# Bench cut-off grinder kit

**Who and why**
- Home workshops and small repair shops cut short lengths of steel bar and tube. A hand-held angle grinder cuts them crooked; a full-size chop saw costs too much and fills the bench.
- We want a 115 mm corded angle grinder, sold with a bench stand that guides it and holds the stock.

**Cutting**
- Square cuts: 16 mm bar and tube, 40 x 10 mm flat
- Angled cuts to 45°: 12 mm bar
- Cut square within 1°
- Disc lifts at least 25 mm clear of 16 mm bar
- Stock held with at least 800 N

**Use**
- At most 25 N to lower the grinder; it rises by itself
- Handle takes 120 N, downward or sideways
- Letting go at the bottom does no damage
- No accidental start; stops when the switch is released

**Grinder**
- 230 V, 50 Hz, BS 1363 plug, at least 650 W input
- Discs to EN 12413: 115 mm, 22.23 mm bore, 80 m/s; M14 spindle
- At least 10,000 rpm unloaded
- Comes off the stand. The stand also fits other grinders with M8 side-handle holes, seats 58 to 64 mm apart

**Size and place**
- Within 250 mm wide, 400 mm deep and 450 mm high throughout the stroke, cord excluded
- Under 6 kg
- Fixed to a bench with M8 bolts
- Dry workshop, 5 to 40 °C, with sparks and grit

**Standards**
- EN 62841-1 and EN 62841-2-3

**Business**
- 20,000 kits a year
- Factory cost £40, shelf price about £100

## Design

## Both hands are busy

One hand holds the switch and the other pulls the grinder down, so the stand must hold the stock. I size the vice for 1,000 N and the handle for 150 N, above the 800 N and 120 N asked.

The middle of the grip is 212 mm from the pivot and the spindle 90 mm. A 150 N pull can therefore put 150 × 212 / 90 = 353 N on a jammed disc. At 11,000 rpm, 750 W is 0.65 Nm; I rate the drive for 1.9 Nm to cover snatching.

## Standing the grinder on its head

A grinder lying level behind its disc is the obvious layout. Its cord sleeve ends 256 mm behind the spindle, and the open vice's knob stands 165 mm in front. That makes 421 mm, over the 400 mm limit. A slide on two columns would be compact, but needs long guides kept free of grit.

I hang the grinder head down on an arm that pivots at the back of the base. Raised, it leans 28° from upright, and the whole kit is about 330 mm deep.

## How low the disc can go

The disc must pass below the table, but the gear head must not land on the stock. After a 45.5° swing the spindle stands 48.9 mm above the table. A new disc dips 57.5 − 48.9 = 8.6 mm into a trough, with 4.4 mm left beneath it. The head reaches 30.6 mm below the spindle, leaving 18.3 mm for stock. Raised, the disc is 52 mm above the table.

## Pivot, spring and stops

The arm's reamed 10 mm hub turns on a 9.95 mm steel pin. Over the 27.9 mm hub, 0.05 mm of play allows 0.1° of tilt. The disc lies 111 mm to one side of the uprights' centre, so 353 N twists the pivot by 39 Nm, or 0.9 kN at each of two uprights 43.5 mm apart. A cap with two M5 bolts closes each upright. The saddles are cast to size, which saves a boring operation.

A torsion spring round the hub would need wire of about 3.7 mm for 4.9 Nm at 1,000 MPa. Five coils would take 18 mm of the hub's length. I use an extension spring behind the pivot: 28 mm across, 2.8 mm wire, 14 coils, about 2.8 N/mm. It pulls 56 N raised and 153 N lowered, or 3.0 and 4.9 Nm about the pin.

If the handle is let go, the spring releases (56 + 153) / 2 × 34.6 mm = 3.6 J. A tongue under the hub meets a polyurethane buffer at the top and the bracket's rear wall at the bottom.

## Fixing the grinder and setting it square

A strap round the motor would depend on each maker's housing. The M8 side-handle holes are common to the grinders we must accept, so two cast mounts bolt there. They slide in slots in the arm to suit seats 54 to 66 mm apart.

The grinder could still rock about those bolts. Two M10 studs with rubber feet press on it, one each side of the bolt line. The upper stud is 103.5 mm from that line, so one turn, 1.5 mm, tilts the disc 0.8°.

## Vice and mitre

A cam clamp is quicker, but its few millimetres of stroke would need resetting between 12 mm bar and 40 mm flat. An M10 screw covers the range, and its 3° lead angle locks itself. At a friction of 0.15, 1,000 N takes about 1 Nm in the thread, plus friction at the tip.

The fence turns on one M6 screw and is clamped by another in a curved slot. Both run in a plate under the table, so they are set from above. A slot in the base lets the fence move 20 mm each way. The jaw swivels to follow it.

In square cuts the thrust passes through the fence's pivot. At 45° with 12 mm bar it lands 46 mm along one wing, so the fence's flange tapers out along that wing.

## A base heavy enough, but not solid

A solid iron block of 185 x 220 x 21.5 mm would weigh 6.3 kg, more than the whole kit may. The base is a hollow casting with 6 mm sides and a ribbed top 5 mm thick. A foot under each of the two bolt seats carries the bench bolt's pull straight down.

## Grinder drive and switch

A bought 33,000 rpm universal motor drives 12 and 36 tooth bevel gears, giving 11,000 rpm. A 115 mm disc then runs at 66 m/s, below its 80 m/s rating. The guard covers 185° and leaves 2.7 mm round a new disc.

A rib blocks the paddle until it is pushed forward; its full slide is 4.5 mm. Only then can it be squeezed, and springs return it.

## Processes for 20,000 a year

- **Base:** sand-cast iron with 2° of draft; top and feet are faced.
- **Arm, bracket, caps, vice castings, mounts, gear head and bearing plate:** die-cast A380 aluminium. The volume spreads the dies' cost, and ribs replace thick sections. Only fits, threads and some holes are machined.
- **Housing, paddle and fan:** injection-moulded glass-filled nylon, with draft and even walls. Handle and knob are polypropylene, moulded onto their bolt and screw.
- **Gears:** the crown gear is sintered and the pinion moulded from metal powder. Both are hardened, with ground bores; straight teeth suit these tools.
- **Guard and shield:** drawn from sheet steel.
- **Bought:** motor, switch, capacitor, lamp, cord with plug, bearings, disc, side handle and standard fasteners.

## Order of assembly

Bracket, buffer, fence and vice go on the base. The motor, switch, paddle and cord are laid in one housing shell and closed in by the other. Gear head, spindle unit, guard and disc follow, then the mounts.

The arm, with pin and washers, drops into the saddles and is capped. Spring, handle, studs and feet go on, then the grinder, and last the spark shield.

## Check against the brief

- **16 mm bar, square:** met, down to a disc of about 100 mm with the fence set back 12 mm. The lower stop is fixed, so smaller discs no longer part it.
- **40 x 10 mm flat:** met with the fence fully back and a disc above about 110 mm.
- **12 mm bar at 45°:** met down to about 107 mm.
- **Lift:** met, 36 mm above 16 mm bar (25 asked).
- **Squareness:** to be tested. The studs adjust it, but a hard pull squeezes the upper rubber foot. 1° is 1.8 mm there, so its stiffness must be worked out.
- **800 N clamping:** to be tested. At 45°, 1,000 N needs an estimated 4.4 Nm on a 41.5 mm knob, a hard twist that calls for a larger knob. Only friction holds the fence's angle; the grip of its M6 screws has to be checked against 1,000 N × 46 mm = 46 Nm.
- **Lowering force and return:** to be tested; estimated at 10 to 14 N plus about 2 N of friction.
- **120 N on the handle:** to be tested; sized for 150 N, with the bending of its bolt and the arm still to be calculated.
- **Letting go:** to be tested. About 2 J is left after lifting the grinder. Stopping it in 2 mm takes 1 kN on average, so the buffer's squeeze and the tongue's strength need a sum first.
- **Switch:** met; it has a lock-off and no lock-on.
- **Power, speed and interfaces:** met, with 750 W (650 asked), 11,000 rpm (10,000 asked), M14 and 22.23 mm.
- **Coming off the stand:** met; with the spark shield taken out, two M8 screws free the grinder with its mounts.
- **Other grinders:** the 58 to 64 mm seats are met; cutting depth with other heads is to be tested.
- **Size:** met, about 215 mm wide, 330 mm deep and 370 mm at the highest point of the swing, within 250, 400 and 450 mm.
- **Mass:** likely but not yet shown: about 5.7 kg against 6 kg, of which the side handle is about 0.2 kg. The first castings must be weighed.
- **Bench fixing:** met with two M8 bolts. The iron base needs a flat or shimmed bench and no more than about 12 Nm on the bolts.
- **Environment:** to be tested with grit and sparks.
- **Standards:** to be tested. The cord sleeve stands out barely more than the 35 mm required. Hand-held use needs a side handle, so a bought M8 one, not in the model yet, is to be packed loose in the box; the mounts come off, and it screws into either of their holes. It adds to the £40. Hand-held cutting also needs a guard closed over the disc's front, where the drawn one has only a lip.
- **£40:** not costed, so the £100 shelf price is open too; both need suppliers' quotes. Cast saddles, die castings, sintered gears and a bought motor serve it.

One more weak spot is the pivot caps. Their 0.03 mm nip on the pin is no larger than the castings' likely scatter, so some pins will sit slightly loose. Before release, the nip must be raised above the measured scatter, or the saddles bored.

design.py (build123d, millimetres) builds the pieces and their assembly, and ends with product, the parts list, where each made piece names the folder of its shop programs. Its other words: bodies: what moves as one, the first standing still; joins: how the copies of a body hold; joints: a tree, each at 0 in the pose drawn; after: joints that move first; holds_by: the pair that keeps a setting, or hand, or load; flexible: thin and springy; stops: copies that meet at the end of a range; loops: pins that close a linkage; couples: gears, screws, belts and cables; followers: pushed along until they touch; springs: their two ends; cables: drawn only; order: each copy with the way it comes from, and how far; show: about six seconds of the product at work; comes_out: pulls right out; yearly: how many are made in a year; spec: the ratings, loads, sizes and flows of such a product; turn: leaves its place by turning. Part 1 of 3:

FILE: design.py
"""A 115 mm angle grinder on a pivoting cut-off stand with a screw vice."""
from functools import cache
from math import acos, atan2, cos, degrees, hypot, pi, radians, sin, tan

from build123d import *


DRAFT, CORE_DRAFT, RIB_DRAFT, SAND_DRAFT = 1.5, 3, 0.6, 2
CAST_WALL = 3
PITCH = {4: 0.7, 5: 0.8, 6: 1, 8: 1.25, 10: 1.5, 14: 2}  # ISO metric coarse

# Base
BASE_W, BASE_L, BASE_H, BASE_WALL, FOOT_H, FOOT_W = 185, 220, 21.5, 5, 5, 24
TABLE_Z, PAD_Z = 23, 24.5
RIB_W, RIB_PITCH, RIB_X, RIB_FRONT, RIB_BACK, RAIL_BACK = 4.5, 9.7, -86, -77, 32, 49
TROUGH_X, TROUGH_Y, TROUGH_Z = (64, 80.5), (-79, 54), 10
SEAT_X, SEAT_Y, SEAT_Z, SEAT_W, BENCH_BOLT = 15, 101.5, 11, 20, 9  # for M8 bolts with 16 mm washers
SEAT_FOOT_W, SEAT_FOOT_RAMP = 28, 13
PAD_W, PAD_FRONT, KEY_Y, KEY_W, KEY_H = 77, 57, 78, 6, 2

# Vice
VICE_X, VICE_Z, BLOCK_Y, BLOCK_W, BLOCK_L, BLOCK_H, BLOCK_SEAT, BLOCK_PITCH = 24.5, 32.5, -102, 49, 14, 10, 4, 36
FENCE_Y, FENCE_SET, FENCE_H, FENCE_T, FENCE_ENDS, MITRE_R, MITRE, FENCE_SHIFT = 6, 12, 17.5, 4, (-59, 38), 22, 45, 20
FENCE_SLOT_W, FENCE_SLOT_Y, NUT_PLATE = 6.3, (FENCE_Y - FENCE_SHIFT, FENCE_Y + MITRE_R + FENCE_SHIFT), (16, 36, 6)
JAW_Y, JAW_SET, JAW_H, JAW_D, JAW_WEB, JAW_ENDS, JAW_SWIVEL, JAW_NOSE = -40, 22, 17.5, 37.5, 4.3, (-22, 38), 12, 21.4
JAW_FLOOR, JAW_PEG_D, JAW_PEG_R, JAW_BACK_SWIVEL = 2.8, 4, 11, 2
TIP_D, TIP_L, TIP_R, GROOVE_D, GROOVE_W, VICE_SCREW_L, VICE_HEAD = 7.5, 19, 5, 4.8, 4.6, 85, (12, 5)
KNOB_D, KNOB_H, LOBES = 41.5, 11, 10

# Pivot and arm
PIVOT_X, PIVOT_Y, PIVOT_Z, PIN_D, PIN_PLAY, PIN_L, SWING = -43.5, 88, 61, 10, 0.05, 51, 45.5
UPRIGHT_PITCH, UPRIGHT_T, UPRIGHT_L, CAP_H, CAP_PITCH, CAP_NIP, SADDLE_D = 43.5, 12, 36, 8, 24, 0.03, PIN_D - PIN_PLAY
BRACKET_W, BRACKET_T, STOP_Z = 58, 4, 43
BRACKET_SCREWS = [(PIVOT_X, 63), (PIVOT_X, 92)]
WALL_FRONT, HOLLOW_R, HOLLOW_DEPTH = 67.5, 15, 1.3
BUFFER_W, BUFFER_T, BUFFER_H, BUFFER_NIP, BUFFER_LIP = 28.5, 6, 14, 0.15, 4.5
ARM_X, ARM_T, HUB_D, HUB_ENDS, TONGUE_W, TONGUE_TIP, TONGUE_R = -37.5, 19, 35, (-21.6, 6.3), 8, 3.5, 25
WAVE_T, WAVE_H = 0.5, 1.45  # the wave washer's sheet, and its height as fitted
SPRING_X, SPRING_Y, SPRING_LOW, SPRING_HIGH, SPRING_D, SPRING_WIRE, SPRING_COILS, SPRING_STRETCH, LUG_T = -50, 142, 6, 100, 28, 2.8, 14, 20, 5
NOSE_V, NOSE_R, TOP_R, STUD_BOSS_R, MOUNT_PAD_D, MOUNT_PAD_T = 48, 17, 12.5, 11.5, 33, 3
MOUNT_PAD_BORE, MOUNT_WASHER, SLOT_W, SLOT_FLOOR = 8.8, (8.4, 21, 4), 9, 4  # DIN 7349 washer
TOP_STUD, LOW_STUD, TOP_STUD_L, LOW_STUD_L, STUD_PLAIN = (123, 0), (-4, 17), 56, 79, 9
FOOT_L, FOOT_D, FOOT_PAD = 13, 15.5, 4
HANDLE_L, HANDLE_D, HANDLE_NECK, HANDLE_BOLT_Z, HANDLE_FROM_NOSE = 83, 19.6, 22, 24, 35
HANDLE_BOLT, STUD_SLOT = (8, 35), (1.2, 2)
MOUNT_L, MOUNT_W, MOUNT_ROOT, MOUNT_TIP, MOUNT_TIP_R = 56, 23.5, 16, 10, 9.5
ROD_D, ROD_AT, ROD_BACK, ROD_REACH, ROD_END, ROD_THREAD, ROD_DROOP, ROD_YAW = 5, (-43.5, 107.5, 122), 60, 122, 8, 16, 5.5, 8
SHIELD_T, SHIELD_DEPTH, SHIELD_CENTRE, SHIELD_R, SHIELD_HOLE = 1.5, 16, (-106, -24), 120, 5.3
SHIELD_TRIM = [(-176, 110), (-176, 72), (-161, 60), (-81, 27), (-59, 5), (-40, -24), (25, -12), (25, 110)]

# Grinder: x along the spindle, y along the motor, from the apex of the bevel gears
GRINDER_AT, LEAN = (20, 33, 132.5), 28
MODULE, PINION_TEETH, CROWN_TEETH, PRESSURE, SHIFT, BACKLASH = 1.25, 12, 36, 25, 0.25, 0.25
PINION_TOE, PINION_HEEL, PINION_SEAT, PINION_DRIVE, CROWN_WEB, CROWN_BACK, CROWN_D = 16, 23, 7.5, 6.5, 8, 12.5, 46
HEAD_FACE, HEAD_TOP, HEAD_HALF, HEAD_NOSE, REGISTER_D, SPIGOT_D, SPIGOT_H = 16, -8.7, 29, -28.5, 50, 49.96, 2.5
HEAD_FLANGE, FLANGE_SIZE, HEAD_SCREW_PITCH, HEAD_SCREW_SEAT = (27, 36), (60, 62), (48, 47), 30.5
DOWEL_D, DOWEL_H, DOWEL_SEAT = 6.35, 3, 6.5  # hollow dowels round the head's screws centre it on the housing
PLATE_T, PLATE_SCREW_PITCH, COLLAR_D, COLLAR_END = 5, (43, 38), 44, 35
BOLT_X, BOLT_U, BOLT_SEAT, BOLT_BOSS, JAM_NUT_H = 1.5, 19.5, 31.2, 15, 6.8
LOCK_R, BUTTON_D, BUTTON_H = 12, 10.6, 9.5
LOCK_D, LOCK_HEAD, LOCK_FLOOR, LOCK_GUIDE, LOCK_TRAVEL, CEILING, BUSH_SEAT = 6, (7.5, 1.5), -2.5, 5.5, 3, 2.5, 9.98
BUSH, FRONT_BEARING, REAR_BEARING, SPINDLE_BEARING = (6, 10, 8), (8, 22, 7), (7, 19, 6), (12, 28, 8)  # HK0608, 608, 607 and 6001
FRONT_BEARING_U, REAR_BEARING_U, SPINDLE_BEARING_X, CIRCLIP = 29, 128.5, 21, (29.4, 1.3)
GEAR_SEAT_D, HUB_FACE_D, SHOULDER_D, SHOULDER_X, FLATS, FLATS_L, RELIEF_D, RELIEF_W, SPINDLE_END = 11, 17, 19.5, 40, 16, 3, 11, 3, 60
PILOT_D, PILOT_END = 13.96, 44  # ground with the bearing seats, it centres the backing flange
DISC_D, DISC_BORE, DISC_T, DISC_X, CLAMP_D, DISC_NUT_T = 115, 22.23, 4, 45.5, 41, 5  # EN 12413 disc
FLANGE_BORE, FLANGE_HUB, FLANGE_SPIGOT, DISC_NUT_BORE, DISC_NUT_BOSS = 14, 30, DISC_BORE - 0.08, 11.6, 22
RECESS_D, RECESS_H = 35, 0.6  # flange and nut grip the disc on equal outer rings, to EN 62841-2-3
GUARD_R, GUARD_T, GUARD_BACK, GUARD_RIM, GUARD_ARC, GUARD_START, GUARD_TURN = 61.7, 1.5, 39.5, 59.5, 185, -10, (-202, 49)
LIP_R, LIP_BEND, DISC_SHIFT = 56, 2, 3.5  # the lip overhangs the disc, which passes it off centre
BAND_X, BAND_W, BAND_T, BAND_GAP, BAND_FLAT, BAND_BEND, EAR_L, EAR_HOLE, EAR_BORE, EAR_ANGLE = 24.8, 10.5, 2, 27, 7.6, 2, 11, 6, 4.3, 195
BAND_KEY, KEY_GROOVE, KEY_ENTRY = (3.5, 0.9), (41.6, 4.2), -190  # the band's pip runs in a groove of the collar
HOUSING_FRONT, SKIN, WALL, RIB = 37, 1.5, 2.1, 1.5
BODY_ROWS = [(45, -33.5, 28, 31.6), (90, -34, 27.5, 31.2), (135, -35.4, 26, 30.6), (180, -35.8, 22, 29.6), (232, -34, 19, 28)]
BODY_END = [(-47, 181), (-30, 215), (5, 228.5), (18, 218.5), (47, 193)]
BARE = [[(-42, 146), (-24.5, 160), (-23.5, 197), (5, 207), (30, 188), (30, 240), (-42, 240)], [(-42, 66), (-16, 63.5), (-25, 109), (-42, 110)]]
PANELS = [[(-12, 129), (15.5, 140), (16.5, 80), (-0.5, 68), (-9, 71), (-14.5, 111)], [(-20.5, 194), (4, 203), (12, 192), (13, 146), (-11, 134.5), (-20.5, 155)],
          [(-0.5, 65), (15, 76), (15, 71.5), (-0.5, 60.5), (-10.5, 64), (-10, 68)]]
LABEL, FACET = (-9.5, 13.5, 81, 128), [(-28, 75), (-20.5, 75), (-26.5, 105), (-28, 105)]
VENT_W, VENT_PITCH, VENT_X, VENTS = 3.8, 7.7, -15.8, [(0, 155.5, 190), (1, 158, 193), (2, 162, 197), (3, 165, 192), (1, 139, 153), (2, 142.5, 157)]
HOUSING_SCREWS, WELL_FLOOR = [(-22, 123), (17.5, 133), (5, 207)], 6
FIELD_D, FIELD_FLATS, FIELD_NIP, FIELD_U, FAN_D, FAN_U, BAFFLE_U, CUP_D, CUP_L = 53, 44, 0.04, (64, 104), 52, (39, 48), 50, 22, 7.2
SWITCH_AT, SWITCH_SIZE, PLUNGER_U, CAPACITOR_AT, CAPACITOR_SIZE, LAMP_U = (8, 158, 0), (16, 24, 14), 155, (-23, 158, 0), (7, 18, 13), 180
PADDLE_W, PADDLE_FRONT, PADDLE_BACK, PADDLE_SLIDE, PADDLE_TURN = 19, 63, 155, 4.5, 2
STUB_AT, STUB_D, TAIL_X, TAIL_END, LOCK_OFF_X = (26, 69), 4, 22, 163, 25.5
LIFT_U, LIFT_SEAT, LIFT_TOP, LOCK_OFF_LAND, LOCK_OFF_RAMP = 143, 13, 31, 2.8, 30
PADDLE_SPRING, LIFT_SPRING, LOCK_SPRING = (0.6, 5.2), (0.6, 5.2), (0.6, 7.7)  # wire and coil
CORD_X, CORD_D, CLAMP_U, CLAMP_PITCH, SLEEVE_U, SLEEVE_END = -18.5, 7, 198, 14, 205, 256

SUB, BOTTOM = Mode.SUBTRACT, (Align.CENTER, Align.CENTER, Align.MIN)
X, Y, Z = Vector(1, 0, 0), Vector(0, 1, 0), Vector(0, 0, 1)
GRINDER = Plane(GRINDER_AT, x_dir=X, z_dir=(0, -cos(radians(LEAN)), sin(radians(LEAN))))
ARM = Plane((ARM_X, PIVOT_Y, PIVOT_Z), x_dir=Y, z_dir=X)
ROD_WAY = Vector(cos(radians(ROD_YAW)), sin(radians(ROD_YAW)), -tan(radians(ROD_DROOP))).normalized()
SHIELD = Plane(Vector(ROD_AT) + ROD_WAY * ROD_REACH, x_dir=Z.cross(ROD_WAY), z_dir=ROD_WAY)
MOUNT_V = BOLT_SEAT + JAM_NUT_H
MOUNT_SCREW_V = MOUNT_V + MOUNT_ROOT / 2


# Features that many pieces share
def peg(d, z0, z1, draft=DRAFT, mode=Mode.ADD):
    """A boss or cored hole, d across at z0, that narrows toward z1, or widens if the draft is negative."""
    turn([(0, z0), (d / 2, z0), (d / 2 - abs(z1 - z0) * tan(radians(draft)), z1), (0, z1)], mode)


def turn(points, mode=Mode.ADD, arc=360):
    """A profile of (radius, z) revolved about z."""
    add(Solid.revolve(Face(Wire.make_polygon([(r, 0, z) for r, z in points])), arc, Axis.Z), mode=mode)


def rod(d, z0, z1, mode=Mode.ADD):
    peg(d, z0, z1, 0, mode)


def outline(points, r=0, inset=0):
    with BuildSketch() as sketch:
        add(Face(Wire.make_polygon(points)))
        if inset:
            offset(amount=-inset, kind=Kind.INTERSECTION)
        if r:
            fillet(sketch.vertices(), r)
    return sketch.face()


def oblong(x0, x1, y0, y1, r=0):
    return outline([(x0, y0), (x1, y0), (x1, y1), (x0, y1)], r)


def hull(*circles):
    """The outline of a belt round circles (x, y, r), taken anticlockwise."""
    pairs = list(zip(circles, circles[1:] + circles[:1]))
    ways = [atan2(b[1] - a[1], b[0] - a[0]) - acos((a[2] - b[2]) / hypot(b[0] - a[0], b[1] - a[1])) for a, b in pairs]
    on = lambda c, t: (c[0] + c[2] * cos(t), c[1] + c[2] * sin(t))
    edges = []
    for (a, b), t, after in zip(pairs, ways, ways[1:] + ways[:1]):
        edges += [Edge.make_line(on(a, t), on(b, t)), Edge.make_three_point_arc(on(b, t), on(b, t + (after - t) % (2 * pi) / 2), on(b, after))]
    return Face(Wire(edges))


def slab(face, z0, z1, draft=DRAFT, mode=Mode.ADD, edge=0):
    """A face at z0, extruded so that it narrows toward z1, where its edge is rounded."""
    way = Z if z1 > z0 else -Z
    solid = Solid.extrude(face.translate(Z * z0), Z * (z1 - z0))
    if draft:
        solid = solid.draft(solid.faces().sort_by(Axis.Z)[1:-1], Plane((0, 0, z0), z_dir=way), draft)
    add(solid.fillet(edge, solid.faces().sort_by(Axis((0, 0, 0), way))[-1].edges()) if edge else solid, mode=mode)


def blend(part, z, r):
    """Fillets the roots of all that rises from the floor at z."""
    floor = {e for f in part.faces().filter_by(Plane.XY) if abs(f.center().Z - z) < 0.01 for e in f.edges()}
    fillet([e for f in part.faces() if f.center().Z > z + 0.1 for e in f.edges() if e in floor], r)


def disc(d):
    return Face(Wire.make_circle(d / 2))


def polygon(flats, sides=6):
    r = flats / 2 / cos(pi / sides)
    return outline([(r * cos(2 * pi * k / sides), r * sin(2 * pi * k / sides)) for k in range(sides)])


def bar(a, b, w):
    return hull((*a, w / 2), (*b, w / 2))


def hole(at, along, d, depth, **more):
    return dict(at=tuple(at), along=tuple(along), d=d, depth=depth, **more)


def tapped(at, along, size, depth):
    return hole(at, along, round(size - PITCH[size] + 0.01, 1), depth + 1.6 * PITCH[size], tap=size, tap_depth=depth)


def drill(holes):
    for h in holes:
        r, depth = h.get("ream", h["d"]) / 2, h["depth"]
        with Locations(Plane(h["at"], z_dir=h["along"])):
            turn([(0, -1), (r, -1), (r, depth), (0, depth + 0.6 * r)], SUB)
            if "tap" in h:
                rod(h["tap"], -1, h["tap_depth"], SUB)


def on_arm(u, v):
    """Where a place on the grinder lies on the arm."""
    return tuple(ARM.to_local_coords(GRINDER.from_local_coords((0, u, v))))[:2]


def corners(a, b):
    return [(i * a / 2, j * b / 2) for i, j in ((1, 1), (-1, 1), (-1, -1), (1, -1))]


# The stand
BENCH_HOLES = [hole((s * SEAT_X, s * SEAT_Y, SEAT_Z), -Z, BENCH_BOLT, SEAT_Z + 2) for s in (-1, 1)]
BLOCK_SCREWS = [(VICE_X + s * BLOCK_PITCH / 2, BLOCK_Y) for s in (-1, 1)]
BASE_HOLES = [tapped((*p, z), -Z, 5, 12) for places, z in ((BLOCK_SCREWS, TABLE_Z), (BRACKET_SCREWS, PAD_Z)) for p in places]


def bench_seats(w):
    return [bar((s * SEAT_X, s * SEAT_Y), (s * SEAT_X, s * BASE_L), w) for s in (-1, 1)]


def base_hollow():
    x, y, under = BASE_W / 2 - BASE_WALL - 1, BASE_L / 2 - BASE_WALL - 1, BASE_H - BASE_WALL
    with BuildPart() as hollow:
        slab(oblong(-x, x, -y, y, 6), FOOT_H, under, SAND_DRAFT, edge=3)
        for face in bench_seats(SEAT_W + 2 * BASE_WALL):
            slab(face, BASE_H, FOOT_H, SAND_DRAFT, SUB)
        slab(oblong(-x, x, PAD_FRONT, PAD_FRONT + 7), BASE_H, 9, SAND_DRAFT, SUB)
        slab(oblong(TROUGH_X[0] - BASE_WALL, x + 9, TROUGH_Y[0] - BASE_WALL, PAD_FRONT + 4, 4), BASE_H, FOOT_H, SAND_DRAFT, SUB)
        with Locations(*BLOCK_SCREWS):
            peg(24, BASE_H, under - 2, 10, SUB)
        with Locations(BRACKET_SCREWS[0]):
            peg(11, BASE_H, 9, SAND_DRAFT, SUB)
    return hollow.part


def make_base(stock=0):
    x, y, under = BASE_W / 2, BASE_L / 2, BASE_H - BASE_WALL
    with BuildPart() as base:
        slab(oblong(-x, x, -y, y, 10), FOOT_H, BASE_H, SAND_DRAFT, edge=2)
        with BuildPart():  # feet
            slab(oblong(-x, x, -y, y, 10), FOOT_H, 0, 8)
            slab(oblong(FOOT_W - x - 1, x - FOOT_W + 1, -y - 5, y + 5), -1, FOOT_H, 20, SUB)
            slab(oblong(-x - 5, x + 5, FOOT_W - y - 1, y - FOOT_W + 1), -1, FOOT_H, 20, SUB)
            slab(oblong(BASE_WALL - x, x - BASE_WALL, BASE_WALL - y, y - BASE_WALL, 6), -1, FOOT_H, 10, SUB)
        with BuildPart():  # a foot under each seat takes the bench bolt's pull, and ramps up to the rim
            for seat in bench_seats(SEAT_FOOT_W):
                slab(seat, FOOT_H, 0, 8)
            with Locations(Plane.YZ):
                slab(outline([(SEAT_FOOT_RAMP - y, 0), (y - SEAT_FOOT_RAMP, 0), (y, FOOT_H), (-y, FOOT_H)]), -x, x, 0, Mode.INTERSECT)
        if stock:  # all six feet are faced in one plane
            for sole in base.faces().filter_by(Plane.XY).group_by(Axis.Z)[0]:
                slab(sole, 0, -stock, SAND_DRAFT)
        add(base_hollow(), mode=SUB)
        ribs = [(RIB_X + k * RIB_PITCH, RIB_BACK) for k in range(10)] + [(p, RAIL_BACK) for p in (VICE_X - 8, VICE_X + 8, 43, 53, -RIB_X)]
        for at, back in ribs:
            slab(bar((at, RIB_FRONT + RIB_W / 2), (at, back - RIB_W / 2), RIB_W), BASE_H, TABLE_Z + stock, 15)
        blend(base, BASE_H, 1.5)
        slab(oblong(VICE_X - BLOCK_W / 2, VICE_X + BLOCK_W / 2, BLOCK_Y - BLOCK_L / 2, BLOCK_Y + BLOCK_L / 2, 2), BASE_H - 2, TABLE_Z + stock, SAND_DRAFT)
        slab(oblong(VICE_X - 8, VICE_X + 8, FENCE_SLOT_Y[0] - 7, FENCE_SLOT_Y[1] + 6), BASE_H, TABLE_Z + stock, 15)  # the fence is clamped on this land
        slab(oblong(PIVOT_X - PAD_W / 2, PIVOT_X + PAD_W / 2, PAD_FRONT, y - 1, 4), BASE_H - 2, PAD_Z + stock, SAND_DRAFT)
        for seat in bench_seats(SEAT_W):
            slab(seat, BASE_H, SEAT_Z, SAND_DRAFT, SUB, edge=1.5)
        slab(oblong(*TROUGH_X, *TROUGH_Y, 4), BASE_H, TROUGH_Z, SAND_DRAFT, SUB, edge=3)  # the disc dips in here
        if not stock:
            slab(bar(*[(VICE_X, end) for end in FENCE_SLOT_Y], FENCE_SLOT_W), TABLE_Z, under - 1, 0, SUB)
            slab(oblong(-x, 0, KEY_Y - KEY_W / 2, KEY_Y + KEY_W / 2), PAD_Z, PAD_Z - KEY_H - 0.5, 0, SUB)
            drill(BENCH_HOLES + BASE_HOLES)
    return base.part


CAP_SCREWS = [(PIVOT_X + x, PIVOT_Y + y) for x, y in corners(UPRIGHT_PITCH, CAP_PITCH)]
BRACKET_HOLES = [*(tapped((*p, PIVOT_Z), -Z, 5, 10) for p in CAP_SCREWS), hole((SPRING_X + 3, SPRING_Y, SPRING_LOW - 0.3), -X, 4.5, 7)]
STOP_FRONT, STOP_BACK = PIVOT_Y - TONGUE_W - 0.05, PIVOT_Y + TONGUE_R * sin(radians(SWING)) - (TONGUE_W - TONGUE_TIP) * cos(radians(SWING))
TAIL_FRONT, TAIL_Z, TAIL_W, TAIL_WEB = BASE_L / 2 + 1.5, SPRING_LOW - 4, 34, 6


def base_room():
    """The room that the base takes under the bracket's foot, with its back edge rounded."""
    with BuildPart() as room:
        with BuildSketch(Plane.YZ) as side:
            Polygon((0, PAD_Z), (0, TAIL_Z), (TAIL_FRONT + 1, TAIL_Z), (TAIL_FRONT, PAD_Z), align=None)
            fillet(side.vertices().group_by(Axis.Y)[-1].sort_by(Axis.X)[-1], 2.5)
        extrude(amount=BASE_W, both=True)
    return room.part


BUFFER_AT = (PIVOT_X, STOP_FRONT - BUFFER_T / 2, PAD_Z + BRACKET_T)


def buffer_form(grow, h):
    with BuildPart() as form:
        slab(oblong(-BUFFER_W / 2 - grow, BUFFER_W / 2 + grow, -BUFFER_T / 2 - grow, BUFFER_T / 2 + grow, 2 + grow), h, 0, edge=1.5)
    return form.part


def make_buffer():
    # Polyurethane of 75 Shore A, tight in its pocket: it catches the arm's tongue when the handle is let go
    return buffer_form(BUFFER_NIP, BUFFER_H)

def make_pivot_bracket(drilled=True):
    top, half, left, right = PAD_Z + BRACKET_T, UPRIGHT_L / 2, PIVOT_X - BRACKET_W / 2, PIVOT_X + BRACKET_W / 2
    uprights, shelf = (PIVOT_X - UPRIGHT_PITCH / 2, PIVOT_X + UPRIGHT_PITCH / 2), SPRING_LOW - 0.1
    with BuildPart() as wall:  # it backs the buffer, and is slightly hollow behind the screw
        slab(oblong(left, right, PAD_FRONT, PIVOT_Y), PAD_Z, top, 0)
        hollow = Pos(PIVOT_X, WALL_FRONT + HOLLOW_DEPTH - HOLLOW_R) * disc(2 * HOLLOW_R)
        slab(oblong(PIVOT_X - 18, PIVOT_X + 18, WALL_FRONT, STOP_FRONT + 3, 2) - hollow, top, STOP_Z)
        blend(wall, top, 1.5)
    with BuildPart() as tail:  # the spring's anchor: a plate that hangs behind the base, a web with the eye, and a shelf under the spring
        slab(oblong(SPRING_X - TAIL_W / 2, SPRING_X + TAIL_W / 2, STOP_BACK + 3, TAIL_FRONT + 5, 2), TAIL_Z, top + 1, 1, edge=1.5)
        with BuildPart():
            slab(oblong(SPRING_X - TAIL_WEB / 2, SPRING_X + TAIL_WEB / 2, STOP_BACK + 3, SPRING_Y + 7, 1), TAIL_Z, STOP_Z, 1)
            with Locations(Plane.YZ):
                slab(outline([(STOP_BACK, 0), (SPRING_Y + 9, 0), (SPRING_Y + 9, TAIL_Z + 6), (SPRING_Y + 2, TAIL_Z + 11), (SPRING_Y - 4, TAIL_Z + 11),
                              (SPRING_Y - 10, shelf - 0.5), (SPRING_Y - SPRING_D / 2 - 2, shelf - 0.5), (TAIL_FRONT - 0.5, STOP_Z - 1), (STOP_BACK, STOP_Z - 1)], 2), -60, 0, 0, Mode.INTERSECT)
        slab(hull((SPRING_X - 11, TAIL_FRONT + 2, 4), (SPRING_X + 11, TAIL_FRONT + 2, 4), (SPRING_X, SPRING_Y - 7, 4.5)), TAIL_Z, shelf, 1)
        add(base_room(), mode=SUB)
    with BuildPart() as bracket:
        slab(oblong(left - 5, right + 5, PAD_FRONT - 5, 115), PAD_Z, top, 0)
        for x in uprights:
            slab(oblong(x - UPRIGHT_T / 2 - 0.5, x + UPRIGHT_T / 2 + 0.5, PIVOT_Y - half - 0.5, PIVOT_Y + half + 0.5, 2), top, PIVOT_Z, 0.9)
        blend(bracket, top, 1.5)
        add(wall.part)
        slab(oblong(left, right, PAD_FRONT, 109, 2), PAD_Z, PIVOT_Z, 0.9, Mode.INTERSECT)
        slab(oblong(PIVOT_X - 14, PIVOT_X + 14, KEY_Y - KEY_W / 2 + 0.1, KEY_Y + KEY_W / 2 - 0.1, 1), PAD_Z, PAD_Z - KEY_H)
        # the arm's tongue swings between the buffer and this wall
        slab(oblong(PIVOT_X - 19, PIVOT_X + 19, STOP_BACK - 0.3, STOP_BACK + 5.2, 1), top, STOP_Z)
        add(tail.part)
        with Locations(BUFFER_AT):  # the buffer's pocket is open to the tongue above a low lip
            add(buffer_form(0, STOP_Z - top), mode=SUB)
            slab(oblong(-BUFFER_W / 2, BUFFER_W / 2, 0, 2 * BUFFER_T), STOP_Z - top, BUFFER_LIP, mode=SUB)
        for x in uprights:
            slab(oblong(x - 4, x + 4, PIVOT_Y - half + 2.2, PIVOT_Y + half - 2.2, 2.5), PAD_Z, PIVOT_Z - 7.5, 1.9, SUB, edge=1)
        with Locations(Plane((PIVOT_X, PIVOT_Y, PIVOT_Z), z_dir=X)):  # the pin's saddles, closed at their outer ends
            rod(SADDLE_D, -PIN_L / 2 - 0.2, PIN_L / 2 + 0.2, SUB)
        with Locations(*BRACKET_SCREWS):
            peg(6, top, PAD_Z, CORE_DRAFT, SUB)
        if drilled:
            drill(BRACKET_HOLES)
    return bracket.part


def make_pivot_cap():
    # It nips the pin and then seats on the upright, which takes the rest of the bolts' load
    with BuildPart() as cap:
        slab(oblong(-UPRIGHT_T / 2, UPRIGHT_T / 2, -UPRIGHT_L / 2, UPRIGHT_L / 2, 1.5), CAP_NIP, CAP_H, edge=0.6)
        slab(oblong(1.7 - UPRIGHT_T / 2, UPRIGHT_T / 2 - 1.7, -6, 6, 2), CAP_H, CAP_H + 2.5, 15, edge=0.6)
        blend(cap, CAP_H, 1)
        with Locations(Plane.YZ):
            rod(SADDLE_D, -UPRIGHT_T, UPRIGHT_T, SUB)
        with GridLocations(0, CAP_PITCH, 1, 2):
            peg(6.3, CAP_H, 0, CORE_DRAFT, SUB)
    return cap.part


def make_pivot_pin():
    r = (PIN_D - PIN_PLAY) / 2
    with BuildPart() as pin:
        turn([(0, 0), (r - 0.6, 0), (r, 0.6), (r, PIN_L - 0.6), (r - 0.6, PIN_L), (0, PIN_L)])
    return pin.part


ARM_TOP, ARM_LOW, ARM_NOSE, ARM_HEEL = on_arm(*TOP_STUD), on_arm(*LOW_STUD), on_arm(BOLT_U, NOSE_V), on_arm(BOLT_U, -NOSE_V)
ARM_EDGE = Vector(ARM_TOP) - Vector(ARM_NOSE)
HANDLE_WAY = ARM_EDGE.normalized().rotate(Axis.Z, degrees(acos((NOSE_R - TOP_R) / ARM_EDGE.length)))
HANDLE = Plane(Vector(ARM_NOSE) + HANDLE_WAY * (NOSE_R - 0.4) + HANDLE_WAY.cross(Z) * HANDLE_FROM_NOSE - Z * 8.8, x_dir=Z, z_dir=HANDLE_WAY)
ROD_EYE, ROD_ALONG = ARM.to_local_coords(Vector(ROD_AT)), Vector(ROD_WAY.Y, ROD_WAY.Z, ROD_WAY.X)
STUD_NUTS, LUG_FACE = [(ARM_TOP, 5.5), (ARM_LOW, 20)], SPRING_X - ARM_X + LUG_T / 2
ARM_HOLES = [hole((0, 0, HUB_ENDS[1]), -Z, PIN_D - 0.2, 32, ream=PIN_D), *(tapped((*p, z), -Z, 10, 15) for p, z in STUD_NUTS),
             tapped(HANDLE.origin, -HANDLE_WAY, 8, 17), hole(ROD_EYE + ROD_ALONG * 7, -ROD_ALONG, ROD_D + 0.1, 15), tapped(ROD_EYE + X * 9, -X, 5, 9.5)]


def handle_core():
    """The handle's seat, and the lead for its thread."""
    with BuildPart() as core:
        with Locations(HANDLE):
            rod(15.4, 0, 40)
            peg(6.6, 0, -12, CORE_DRAFT)
    return core.part


def lug_relief():
    """Thins the spring's lug, so that the spring hangs behind the middle of the neck."""
    with BuildPart() as relief:
        slab(oblong(HUB_D / 2 - 1.5, SPRING_Y - PIVOT_Y + 10, 28, 55), 0, LUG_FACE, CORE_DRAFT, edge=1.5)
    return relief.part


def make_arm(drilled=True):
    # A ribbed triangle on a neck, open toward the grinder
    eye, lug, heel = (ROD_EYE.X, ROD_EYE.Y), (SPRING_Y - PIVOT_Y, SPRING_HIGH - PIVOT_Z + 0.6), TONGUE_TIP - TONGUE_W
    elbow = (lug[0] - 8, lug[1] + 6.5)
    tongue = outline([(-TONGUE_W, -10), (-TONGUE_W, -TONGUE_R), (heel, -TONGUE_R), (heel + 15 * tan(radians(SWING)), 15 - TONGUE_R)])
    shapes = lambda w: [hull((*ARM_TOP, TOP_R - w), (*ARM_NOSE, NOSE_R - w), (*ARM_HEEL, NOSE_R - w)), hull((0, 0, HUB_D / 2 - w), (*on_arm(BOLT_U, -40), 16 - w)),
                        hull((*ARM_LOW, STUD_BOSS_R - w), (*on_arm(14, 3), 9 - w), (*on_arm(14, 31), 9 - w))]
    slots = [(on_arm(BOLT_U, s * (MOUNT_SCREW_V - 4)), on_arm(BOLT_U, s * (MOUNT_SCREW_V + 2))) for s in (-1, 1)]
    recess = MOUNT_WASHER[1] + 2.4
    slot_bosses = [hull((*slots[0][0], recess / 2 + 2.3), (*on_arm(BOLT_U, -NOSE_V - 3), recess / 2 + 2.3), (*on_arm(28, -NOSE_V - 13), 6)),
                   bar(on_arm(BOLT_U - 2, NOSE_V - 4), on_arm(BOLT_U - 2, NOSE_V + 4), recess + 8.6)]
    ribs = [(ARM_TOP, on_arm(BOLT_U, 0)), (on_arm(30, 44), on_arm(30, -44)), (on_arm(BOLT_U, 36), on_arm(BOLT_U, -36)), ((0, 0), ARM_HEEL), ((-22, 30), (16, 33))]
    with BuildPart() as pocket:
        for shape in shapes(CAST_WALL - 0.4):
            slab(shape, 0, CAST_WALL - ARM_T, CORE_DRAFT, edge=1)
        for face in [bar(a, b, 3.8) for a, b in ribs] + slot_bosses + [bar((-20, 8), (18, 12), 10)]:
            slab(face, -ARM_T, 0, CORE_DRAFT, SUB)
        slab(bar(tuple(HANDLE.origin)[:2], tuple(HANDLE.origin - HANDLE_WAY * 7)[:2], 16.5), -ARM_T, 0, CORE_DRAFT, SUB)
        for at, d in ((ARM_TOP, 26), (ARM_LOW, 26), ((0, 0), HUB_D + 3)):
            with Locations(at):
                peg(d, -ARM_T, 0, CORE_DRAFT, SUB)
    with BuildPart() as hub_core:
        turn([(7.7, HUB_ENDS[1]), (14.8, HUB_ENDS[1]), (13.8, CAST_WALL - ARM_T), (8.7, CAST_WALL - ARM_T)])
        slab(bar((-3.2, -16.5), (-1.5, -12), 5), HUB_ENDS[1], -7, 2)
        with PolarLocations(0, 2, 8, 180):
            slab(oblong(-HUB_D, HUB_D, -2, 2), -ARM_T, HUB_ENDS[1], 2, SUB)
    with BuildPart() as arm:
        for shape in [*shapes(0), tongue]:
            slab(shape, 0, -ARM_T, 1)
        slab(oblong(eye[0] - 9, eye[0] + 9, eye[1] - 5, eye[1] + 5, 2), 0, 2 * ROD_EYE.Z, 1)
        for shape in (hull((9, 43, 10), (*elbow, 6)), bar(elbow, lug, 11)):
            slab(shape, 0, LUG_FACE - LUG_T)
        slab(tongue, 0, 5)
        peg(HUB_D, 0, HUB_ENDS[1])
        peg(20, -ARM_T, HUB_ENDS[0])
        for at, end in STUD_NUTS:
            with Locations(at):
                peg(2 * STUD_BOSS_R, 0, end, 1)
                peg(18, -ARM_T, end - 11, CORE_DRAFT - 1, SUB)
                peg(8.2, end - 11, end, CORE_DRAFT, SUB)
        add([pocket.part, hub_core.part, handle_core(), lug_relief()], mode=SUB)
        for a, b in slots:
            slab(bar(a, b, recess), -ARM_T, -SLOT_FLOOR, CORE_DRAFT, SUB)
            slab(bar(a, b, SLOT_W), -SLOT_FLOOR, 0, CORE_DRAFT, SUB)
        peg(9.3, HUB_ENDS[1], HUB_ENDS[0], 2, SUB)
        with Locations(lug):
            peg(5, LUG_FACE - LUG_T, LUG_FACE, CORE_DRAFT, SUB)
        if drilled:
            drill(ARM_HOLES)
    return arm.part


def make_handle():
    r = HANDLE_D / 2
    with BuildPart() as handle:
        turn([(0, HANDLE_NECK), (r - 0.7, HANDLE_NECK), (r, HANDLE_L - 3), (r + 0.3, HANDLE_L - 2), (r + 0.3, HANDLE_L - 1), (r - 0.6, HANDLE_L), (r - 2.2, HANDLE_L),
              (r - 3.2, HANDLE_BOLT_Z + 8), (0, HANDLE_BOLT_Z + 8)])
        slab(polygon(16.6, 8), HANDLE_NECK, 0, 3.5)
        with Locations((0, 0, HANDLE_BOLT_Z)):
            add(make_bolt(*HANDLE_BOLT), mode=SUB)
    return handle.part


MOUNT_HOLES = [tapped((-MOUNT_L, 0, MOUNT_ROOT / 2), X, 8, 16)]


def make_mount(drilled=True):
    slope = Plane((-MOUNT_L, 0, MOUNT_ROOT), z_dir=(MOUNT_TIP - MOUNT_ROOT, 0, MOUNT_TIP_R + 2 - MOUNT_L))
    with BuildPart() as pockets:
        for s in (-1, 1):
            slab(outline([(2.5 - MOUNT_L, s), (-12, s), (-12, s * 7.8), (2.5 - MOUNT_L, s * (MOUNT_W / 2 - 2))], 1.6), MOUNT_ROOT, CAST_WALL, CORE_DRAFT, edge=0.7)
        slab(oblong(-MOUNT_L - 5, 22 - MOUNT_L, -6.8, 6.8, 3), 0, MOUNT_ROOT - 2.6, CORE_DRAFT, SUB, edge=2)
    with BuildPart() as mount:
        slab(hull((-MOUNT_L, 0, MOUNT_W / 2), (0, 0, MOUNT_TIP_R)), 0, MOUNT_ROOT)
        split(bisect_by=Plane.YZ.offset(-MOUNT_L))
        with BuildPart(mode=SUB):
            slab(oblong(-MOUNT_L - 1, 20, -20, 20), MOUNT_TIP, MOUNT_ROOT + 1, 0)
            split(bisect_by=slope, keep=Keep.BOTTOM)
        add(pockets.part, mode=SUB)
        peg(9.4, MOUNT_TIP, 0, CORE_DRAFT, SUB)
        with Locations(Plane(MOUNT_HOLES[0]["at"], z_dir=X)):
            peg(6.4, 0, 16, CORE_DRAFT, SUB)
        if drilled:
            drill(MOUNT_HOLES)
    return mount.part


def make_mount_pad():
    with BuildPart() as pad:
        rod(MOUNT_PAD_D, 0, MOUNT_PAD_T)
        rod(MOUNT_PAD_BORE, 0, MOUNT_PAD_T, SUB)
    return pad.part


def make_stud(length):
    # The M10 thread is rolled
    with BuildPart() as stud:
        turn([(0, 0), (4, 0), (5, 1), (5, length - STUD_PLAIN), (4.5, length - STUD_PLAIN), (4.5, length - 0.5), (4, length), (0, length)])
        Box(10, *STUD_SLOT, align=BOTTOM, mode=SUB)
    return stud.part


def make_top_stud():
    return make_stud(TOP_STUD_L)


def make_low_stud():
    return make_stud(LOW_STUD_L)


def make_foot():
    r, depth = FOOT_D / 2, FOOT_L - FOOT_PAD
    with BuildPart() as foot:
        turn([(4.2, 0), (6, 0), (6.4, 7), (r, 8), (r, FOOT_L - 2.5), (r - 1, FOOT_L - 0.8), (r - 3, FOOT_L), (0, FOOT_L), (0, depth), (4.2, depth)])
    return foot.part


def make_shield_rod():
    with BuildPart() as shield_rod:
        rod(ROD_D, -ROD_BACK - ROD_REACH, ROD_END)
    return shield_rod.part


def shield_form(inset):
    """The round pan of which the shield is a part, so far under its outer face."""
    with BuildPart() as form:
        slab(Pos(SHIELD_CENTRE) * disc(2 * (SHIELD_R - inset)), -SHIELD_DEPTH, SHIELD_T - inset, 3, edge=4.5 - inset)
    return form.part


def make_shield():
    with BuildPart() as shield:
        add(shield_form(0))
        add(shield_form(SHIELD_T), mode=SUB)
        slab(outline(SHIELD_TRIM, 3), -SHIELD_DEPTH, 5, 0, Mode.INTERSECT)
        rod(SHIELD_HOLE, -1, 2, SUB)
    return shield.part


def make_fence():
    (left, right), back = FENCE_ENDS, FENCE_T - FENCE_SET
    with BuildSketch() as mitre_slot:
        SlotArc(Edge.make_circle(MITRE_R, start_angle=90 - MITRE, end_angle=90), 6.8)
    with BuildPart() as fence:
        slab(oblong(left, right, -FENCE_SET, back, 1), 0, FENCE_H, 1, edge=0.6)
        # The flange tapers out to the end of the long wing, which takes the jaw's thrust at a full mitre
        slab(hull((0, 0, MITRE_R + 9.5), (left + 4, back, 3), (0, -20, MITRE_R + 9.5)) & oblong(left, right, back - 2, 40), 0, FENCE_T)
        blend(fence, FENCE_T, 1.5)
        for x in (-30, 30):
            with BuildPart():
                slab(oblong(x - 1.5, x + 1.5, back - 2, 6, 0.8), 0, FENCE_H + 1)
                split(bisect_by=Plane((0, back + 2, FENCE_H + 1), z_dir=(0, -5, -4)))
        peg(6.8, FENCE_T, 0, CORE_DRAFT, SUB)
        slab(mitre_slot.face(), FENCE_T, 0, CORE_DRAFT, SUB)
    return fence.part


NUT_PLATE_HOLES = [tapped((0, y, 0), -Z, 6, NUT_PLATE[2] + 2) for y in (-MITRE_R / 2, MITRE_R / 2)]


def make_nut_plate():
    # Both fence screws run in it, so the fence is set from above with one key
    with BuildPart() as plate:
        Box(*NUT_PLATE, align=(Align.CENTER, Align.CENTER, Align.MAX))
        drill(NUT_PLATE_HOLES)
    return plate.part


def make_jaw():
    # It swivels round the boss. The slot's end keeps its long side out of the disc's path
    left, right = JAW_ENDS
    with BuildSketch() as stop_slot:
        SlotArc(Edge.make_circle(JAW_PEG_R, start_angle=270 - MITRE, end_angle=270 + JAW_BACK_SWIVEL), JAW_PEG_D + 0.5)
    with BuildPart() as jaw:
        slab(oblong(left, right, JAW_SET - FENCE_T, JAW_SET, 1), 0, JAW_H, 1, edge=0.6)
        slab(oblong(-12, 12, JAW_SET - 10, JAW_SET - 1), 0, JAW_H - 0.6, CORE_DRAFT)
        slab(oblong(left + 4, left + 7, JAW_SET - 7, JAW_SET - 1, 0.8), 0, JAW_H - 1)  # rib
        slab(hull((0, 0, JAW_NOSE), (right - 2.5, JAW_SET - 7, 2), (right - 2.5, JAW_SET - 3, 2), (left + 2.5, JAW_SET - 3, 2)), 0, JAW_WEB)
        peg(JAW_D + 0.4, JAW_FLOOR, JAW_H, -DRAFT, SUB)
        slab(stop_slot.face(), JAW_FLOOR, 0, mode=SUB)
    return jaw.part


JAW_AXIS = VICE_Z - TABLE_Z
JAW_SCREW_SEAT = JAW_AXIS + 7.5
JAW_HOLES = [tapped((0, 0, JAW_SCREW_SEAT), -Z, 4, 6)]


def jaw_socket():
    """The vice screw's tip turns in this hole and pushes on its floor."""
    with BuildPart() as socket:
        with Locations(Plane((0, 0, JAW_AXIS), z_dir=Y)):
            peg(TIP_D + 0.3, TIP_R + 0.05, -JAW_D, -DRAFT)
    return socket.part


def make_jaw_boss(drilled=True):
    with BuildPart() as core:
        slab(disc(JAW_D - 5.5), JAW_FLOOR, JAW_H - CAST_WALL, CORE_DRAFT, edge=1.5)
        slab(oblong(-7.6, 7.6, -25, 8.8, 2), JAW_H, 0, CORE_DRAFT - 1, SUB)
        slab(oblong(-2.5, 2.5, 0, 25), JAW_H, 0, CORE_DRAFT, SUB)
    with BuildPart() as boss:
        peg(JAW_D, JAW_FLOOR, JAW_H)
        slab(oblong(-30, 30, 2.5 - JAW_D / 2, 30), JAW_FLOOR, JAW_H, mode=Mode.INTERSECT)
        add([core.part, jaw_socket()], mode=SUB)
        peg(12.5, JAW_H, JAW_SCREW_SEAT, 40, SUB)
        with Locations((0, -JAW_PEG_R)):
            peg(JAW_PEG_D, JAW_FLOOR, 0.4)
        if drilled:
            drill(JAW_HOLES)
    return boss.part


BLOCK_HOLES = [tapped((0, -BLOCK_L / 2, JAW_AXIS), Y, 10, BLOCK_L + 4)]


def nut_core():
    with BuildPart() as core:
        with Locations(Plane(BLOCK_HOLES[0]["at"], z_dir=Y)):
            peg(8.3, -1, BLOCK_L, 2.5)
            rod(8.3, -30, -1)
    return core.part


def make_nut_block(drilled=True):
    with BuildPart() as block:
        slab(oblong(-BLOCK_W / 2, BLOCK_W / 2, -BLOCK_L / 2, BLOCK_L / 2, 2), 0, BLOCK_H, edge=1)
        with BuildPart():
            with Locations(Plane.XZ.shift_origin((0, 0, BLOCK_H - 1))):
                rod(21, -BLOCK_L, BLOCK_L)
            slab(oblong(-12, 12, -BLOCK_L / 2, BLOCK_L / 2), 0, 25, mode=Mode.INTERSECT)
        blend(block, BLOCK_H, 1)
        add(nut_core(), mode=SUB)
        with GridLocations(BLOCK_PITCH, 0, 2, 1):
            peg(9.8, BLOCK_H, BLOCK_SEAT, 4, SUB)
            peg(6, BLOCK_SEAT, 0, 4, SUB)
        for s in (-1, 1):
            slab(bar((s * 8.5, -2), (s * 8.5, 2), 4.5), 0, BLOCK_H - CAST_WALL, CORE_DRAFT, SUB, edge=1)
        if drilled:
            drill(BLOCK_HOLES)
    return block.part


VICE_THREAD_END = VICE_SCREW_L - 3


def make_vice_screw():
    r, (flats, head) = TIP_D / 2, VICE_HEAD
    with BuildPart() as screw:
        Sphere(TIP_R)
        rod(TIP_D, -TIP_R, 0, Mode.INTERSECT)
        turn([(0, 0), (r, 0), (r, TIP_L - 1), (5, TIP_L), (5, VICE_SCREW_L), (0, VICE_SCREW_L)])
        turn([(GROOVE_D / 2, -GROOVE_W / 2), (5, -GROOVE_W / 2), (5, GROOVE_W / 2), (GROOVE_D / 2, GROOVE_W / 2)], SUB)
        slab(polygon(flats), VICE_SCREW_L, VICE_SCREW_L + head, 0)
    return screw.part


KNOB_BACK = VICE_SCREW_L + VICE_HEAD[1] + 3 - KNOB_H


def make_knob():
    with BuildSketch() as lobes:
        Circle(KNOB_D / 2)
        with PolarLocations(KNOB_D / 2 + 5.2, LOBES, 12):
            Circle(7, mode=SUB)
        fillet(lobes.vertices(), 3)
    front = KNOB_BACK + KNOB_H
    with BuildPart() as knob:
        slab(lobes.face(), KNOB_BACK, front, edge=1.5)
        with BuildPart(mode=SUB):
            slab(lobes.face().scale(0.87, (0, 0, 0)), KNOB_BACK, front - 2.8, edge=1)
            peg(18.6, front, KNOB_BACK, mode=SUB)
        add(make_vice_screw(), mode=SUB)
    return knob.part

# The grinder's drive
def cut_teeth(teeth, mate, shift):
    """Cuts the gaps of a straight bevel gear whose apex is the origin and whose axis is z."""
    cone, alpha = atan2(teeth, mate), radians(PRESSURE)
    reach = MODULE * hypot(teeth, mate) / 2
    r, involute = reach * tan(cone), lambda a: tan(a) - a
    half_gap = (MODULE * (pi / 2 - 2 * shift * tan(alpha)) + BACKLASH / 2) / (2 * r)
    flank = []
    for h in ((shift - 1.15) * MODULE, 0.1 * MODULE, (shift + 1.1) * MODULE):
        angle = half_gap - involute(alpha) + involute(acos(min(r * cos(alpha) / (r + h), 1)))
        flank.append(((r + h) * cos(angle) - r, (r + h) * sin(angle)))
    other = [(x, -y) for x, y in flank]
    gap = Face(Wire([Edge.make_three_point_arc(*flank), Edge.make_three_point_arc(flank[2], (flank[2][0] + 1, 0), other[2]),
                     Edge.make_three_point_arc(*other[::-1]), Edge.make_line(other[0], flank[0])]))
    ray = Vector(sin(cone), 0, cos(cone))
    cutter = Solid.make_loft([(Plane(ray * reach * k, x_dir=(cos(cone), 0, -sin(cone)), z_dir=ray) * gap.scale(k, (0, 0, 0))).outer_wire() for k in (0.6, 1.15)], True)
    with PolarLocations(0, teeth):
        add(cutter, mode=SUB)


def tip_slope(teeth, mate, shift):
    """Radius over height on a bevel gear's tip cone."""
    return tan(atan2(teeth, mate) + atan2(2 * (0.9 + shift), hypot(teeth, mate)))


def make_pinion(stock=0):
    # A ground bore centres it and a flat drives it. Its teeth are straight, where a spiral bevel cutter would curve them
    slope = tip_slope(PINION_TEETH, CROWN_TEETH, SHIFT)
    with BuildPart() as pinion:
        turn([(0, PINION_TOE), (slope * PINION_TOE, PINION_TOE), (slope * (PINION_HEEL - 1), PINION_HEEL - 1), (slope * (PINION_HEEL - 1) + 0.03, PINION_HEEL), (0, PINION_HEEL)])
        cut_teeth(PINION_TEETH, CROWN_TEETH, SHIFT)
        peg(12, PINION_HEEL, FRONT_BEARING_U)
        rod(5.2, PINION_TOE, PINION_HEEL, SUB)
        slab(d_section(PINION_DRIVE + 0.06), PINION_TOE + 1.3, PINION_HEEL, 0, SUB)
        rod(PINION_SEAT - 2 * stock, PINION_HEEL, FRONT_BEARING_U, SUB)
    return pinion.part


def d_section(d):
    return disc(d) & oblong(-d, d / 2 - 0.7, -d, d)


LOCK_POCKETS = [(LOCK_R * cos(radians(a)), LOCK_R * sin(radians(a))) for a in (5, 125, 245)]


def make_crown_gear(stock=0):
    slope, toe, r = tip_slope(CROWN_TEETH, PINION_TEETH, -SHIFT), 17.3, CROWN_D / 2
    bore = GEAR_SEAT_D / 2 - stock
    with BuildPart() as crown:
        turn([(bore, CROWN_WEB), (toe - 0.6, CROWN_WEB), (toe, toe / slope), (r, r / slope), (r, CROWN_BACK), (HUB_FACE_D / 2, CROWN_BACK),
              (HUB_FACE_D / 2, SPINDLE_BEARING_X), (bore, SPINDLE_BEARING_X)])
        cut_teeth(CROWN_TEETH, PINION_TEETH, -SHIFT)
        with Locations(*LOCK_POCKETS):
            peg(LOCK_HEAD[0] + 1.1, CROWN_WEB, CROWN_WEB + 2.4, 5, SUB)
    return crown.part


SHOULDER_START = SPINDLE_BEARING_X + SPINDLE_BEARING[2]
SPINDLE_SEATS = [(BUSH[0] - 0.005, CEILING - BUSH[2] + 0.5, CROWN_WEB - 0.5), (GEAR_SEAT_D + 0.04, CROWN_WEB - 0.5, SPINDLE_BEARING_X), (SPINDLE_BEARING[0] + 0.01, SPINDLE_BEARING_X, SHOULDER_START)]


def spindle_back(stock=0):
    """Radius and place along the spindle, from its journal up to its shoulder."""
    (journal, start, step), (gear, _, _), (bearing, _, _) = [(d / 2 + stock, z0, z1) for d, z0, z1 in SPINDLE_SEATS]
    seats = [(journal - 0.4, start), (journal, start + 0.4), (journal, step), (gear - 0.3, step), (gear, step + 0.5), (gear, SPINDLE_BEARING_X), (bearing, SPINDLE_BEARING_X + 1), (bearing, SHOULDER_START)]
    return [*seats, (HUB_FACE_D / 2, SHOULDER_START), (HUB_FACE_D / 2, SHOULDER_START + 1), (SHOULDER_D / 2, SHOULDER_START + 2.5), (SHOULDER_D / 2, SHOULDER_X)]


def make_spindle():
    back, thread = spindle_back(), PILOT_END + RELIEF_W
    with BuildPart() as spindle:
        turn([(0, back[0][1]), *back, (PILOT_D / 2, SHOULDER_X), (PILOT_D / 2, PILOT_END), (RELIEF_D / 2, PILOT_END), (RELIEF_D / 2, thread), (7, thread),
              (7, SPINDLE_END - 1.4), (5.6, SPINDLE_END), (0, SPINDLE_END)])  # M14 x 2
        with Locations((0, 0, SHOULDER_X - FLATS_L)), GridLocations(0, FLATS + 4, 1, 2):
            Box(20, 4, FLATS_L, align=BOTTOM, mode=SUB)
    return spindle.part


def flange_recess():
    return oblong(-SHOULDER_D / 2 - 0.3, SHOULDER_D / 2 + 0.3, -FLATS / 2 - 0.1, FLATS / 2 + 0.1, 2)


def clamp_face(z, way):
    """From the rim inward: the ring at z that grips the disc, and the step to its recess."""
    return [(CLAMP_D / 2, z), (RECESS_D / 2, z), (RECESS_D / 2 - 0.15, z + way * RECESS_H)]


FLANGE_HOLES = [hole((0, 0, DISC_X + 0.8), -Z, FLANGE_BORE - 0.25, 12, ream=FLANGE_BORE)]


def make_backing_flange(bore=FLANGE_BORE):
    back, hub, spigot, top = SHOULDER_X - FLATS_L + 0.3, FLANGE_HUB / 2, FLANGE_SPIGOT / 2, FLANGE_HOLES[0]["at"][2]
    with BuildPart() as flange:
        turn([(bore / 2, back), (hub, back), (hub, SHOULDER_X), (CLAMP_D / 2, SHOULDER_X), *clamp_face(DISC_X, -1), (spigot, DISC_X - RECESS_H), (spigot, top), (bore / 2, top)])  # lower than a 1 mm cutting disc
        slab(flange_recess(), back, SHOULDER_X, 0, SUB)
    return flange.part


SPANNER_HOLES, SPANNER_PIN = [(-15, 0), (15, 0)], 4.2
DISC_NUT_HOLES = [tapped((0, 0, DISC_NUT_T - RECESS_H), -Z, 14, 12)]


def make_disc_nut(drilled=True):
    bore, boss = DISC_NUT_BORE / 2, DISC_NUT_BOSS / 2
    with BuildPart() as nut:
        turn([(bore, -2.5), (boss, -2.5), (boss, RECESS_H), *clamp_face(0, 1)[::-1], *clamp_face(DISC_NUT_T, -1), (bore, DISC_NUT_T - RECESS_H)])  # it is turned over for thin discs
        with Locations(*SPANNER_HOLES):  # for a 30 mm pin spanner
            rod(SPANNER_PIN, 0, DISC_NUT_T, SUB)
        if drilled:
            drill(DISC_NUT_HOLES)
    return nut.part


FAN_HOLES = [hole((0, 0, FAN_U[0]), Z, 9.9, 13)]


def make_fan(drilled=True):
    (front, back), r = FAN_U, FAN_D / 2
    with BuildPart() as fan:
        peg(FAN_D, front, front + 1.6)
        peg(15, front + 1.6, back + 2)
        with PolarLocations(0, 20):
            slab(oblong(15, r - 0.3, -0.6, 0.6), front + 1.6, back, 1)
        peg(9.4, front, back + 2, 1, SUB)
        if drilled:
            drill(FAN_HOLES)
    return fan.part


# The gear head and its plate are built with z along the spindle, x along the motor
HEAD_OUTLINE = [(HEAD_NOSE, -11), (-24.5, -24), (-21.5, -HEAD_HALF), (27, -HEAD_HALF), (27, HEAD_HALF), (-21.5, HEAD_HALF), (-24.5, 24), (HEAD_NOSE, 11)]
PLATE_SCREWS = corners(*PLATE_SCREW_PITCH)
HEAD_SCREWS = corners(*HEAD_SCREW_PITCH)
HEAD_BOLT_HOLES = [tapped((BOLT_U, s * BOLT_SEAT, BOLT_X), -s * Y, 8, 11) for s in (-1, 1)]
PLATE_SCREW_HOLES = [tapped((*p, HEAD_FACE), -Z, 4, 8.1) for p in PLATE_SCREWS]
HEAD_PORTS = [(oblong(-26.5, -15, -12, 12, 2), 10), (oblong(22, 26.5, -14, 14, 1.8), 26), (oblong(-5, 13, 15.5, 25.5, 2), 25.5), (oblong(-5, 13, -25.5, -15.5, 2), 25.5)]
MOTOR_SIDE = Plane((0, 0, 0), x_dir=Z, z_dir=X)


@cache
def head_room():
    with BuildPart() as room:
        turn([(0, -4.3), (17.5, -4.3), (23.9, 3), (REGISTER_D / 2 - 0.3, HEAD_FACE - 0.7), (REGISTER_D / 2 + 0.4, HEAD_FACE), (0, HEAD_FACE)])
        slab(oblong(13, 30, -30, 30), -10, 7, CORE_DRAFT, SUB)
        slab(hull((0, 0, 8.6), (-LOCK_R, 0, 8.6)), -10, CEILING, CORE_DRAFT, SUB)
        turn([(0, 4), (16, 4), (24, 6.3), (24, 8), (0, 8)])
        slab(oblong(9.7, HEAD_FLANGE[0] - 2.3, -10.9, 10.9, 3.3), HEAD_FACE, -10.2, CORE_DRAFT - 1)
        slab(disc(2 * LOCK_R + 8.8) & oblong(-20, -6.6, -6.8, 6.8), CEILING, LOCK_GUIDE, CORE_DRAFT, SUB)  # guides the lock pin close up to the gear
        with Locations((-LOCK_R, 0)):
            peg(LOCK_D - 0.6, LOCK_GUIDE, LOCK_FLOOR, 2)
        peg(BUSH[1] - 0.5, CEILING, CEILING - BUSH[2] - 0.5)
        for s in (-1, 1):
            slab(Pos(9.5, s * 17) * disc(8.6), 5, -6.5, CORE_DRAFT)
            slab(bar((-10, s * 16), (-14.5, s * 22), 7.5), HEAD_FACE, 0, CORE_DRAFT)
            slab(bar((15.5, s * 25.7), (20, s * 25.7), 4.6), HEAD_FACE, 8, CORE_DRAFT)
        with Locations(*PLATE_SCREWS):
            peg(3.1, HEAD_FACE, HEAD_FACE - 9, 2)
    return room.part
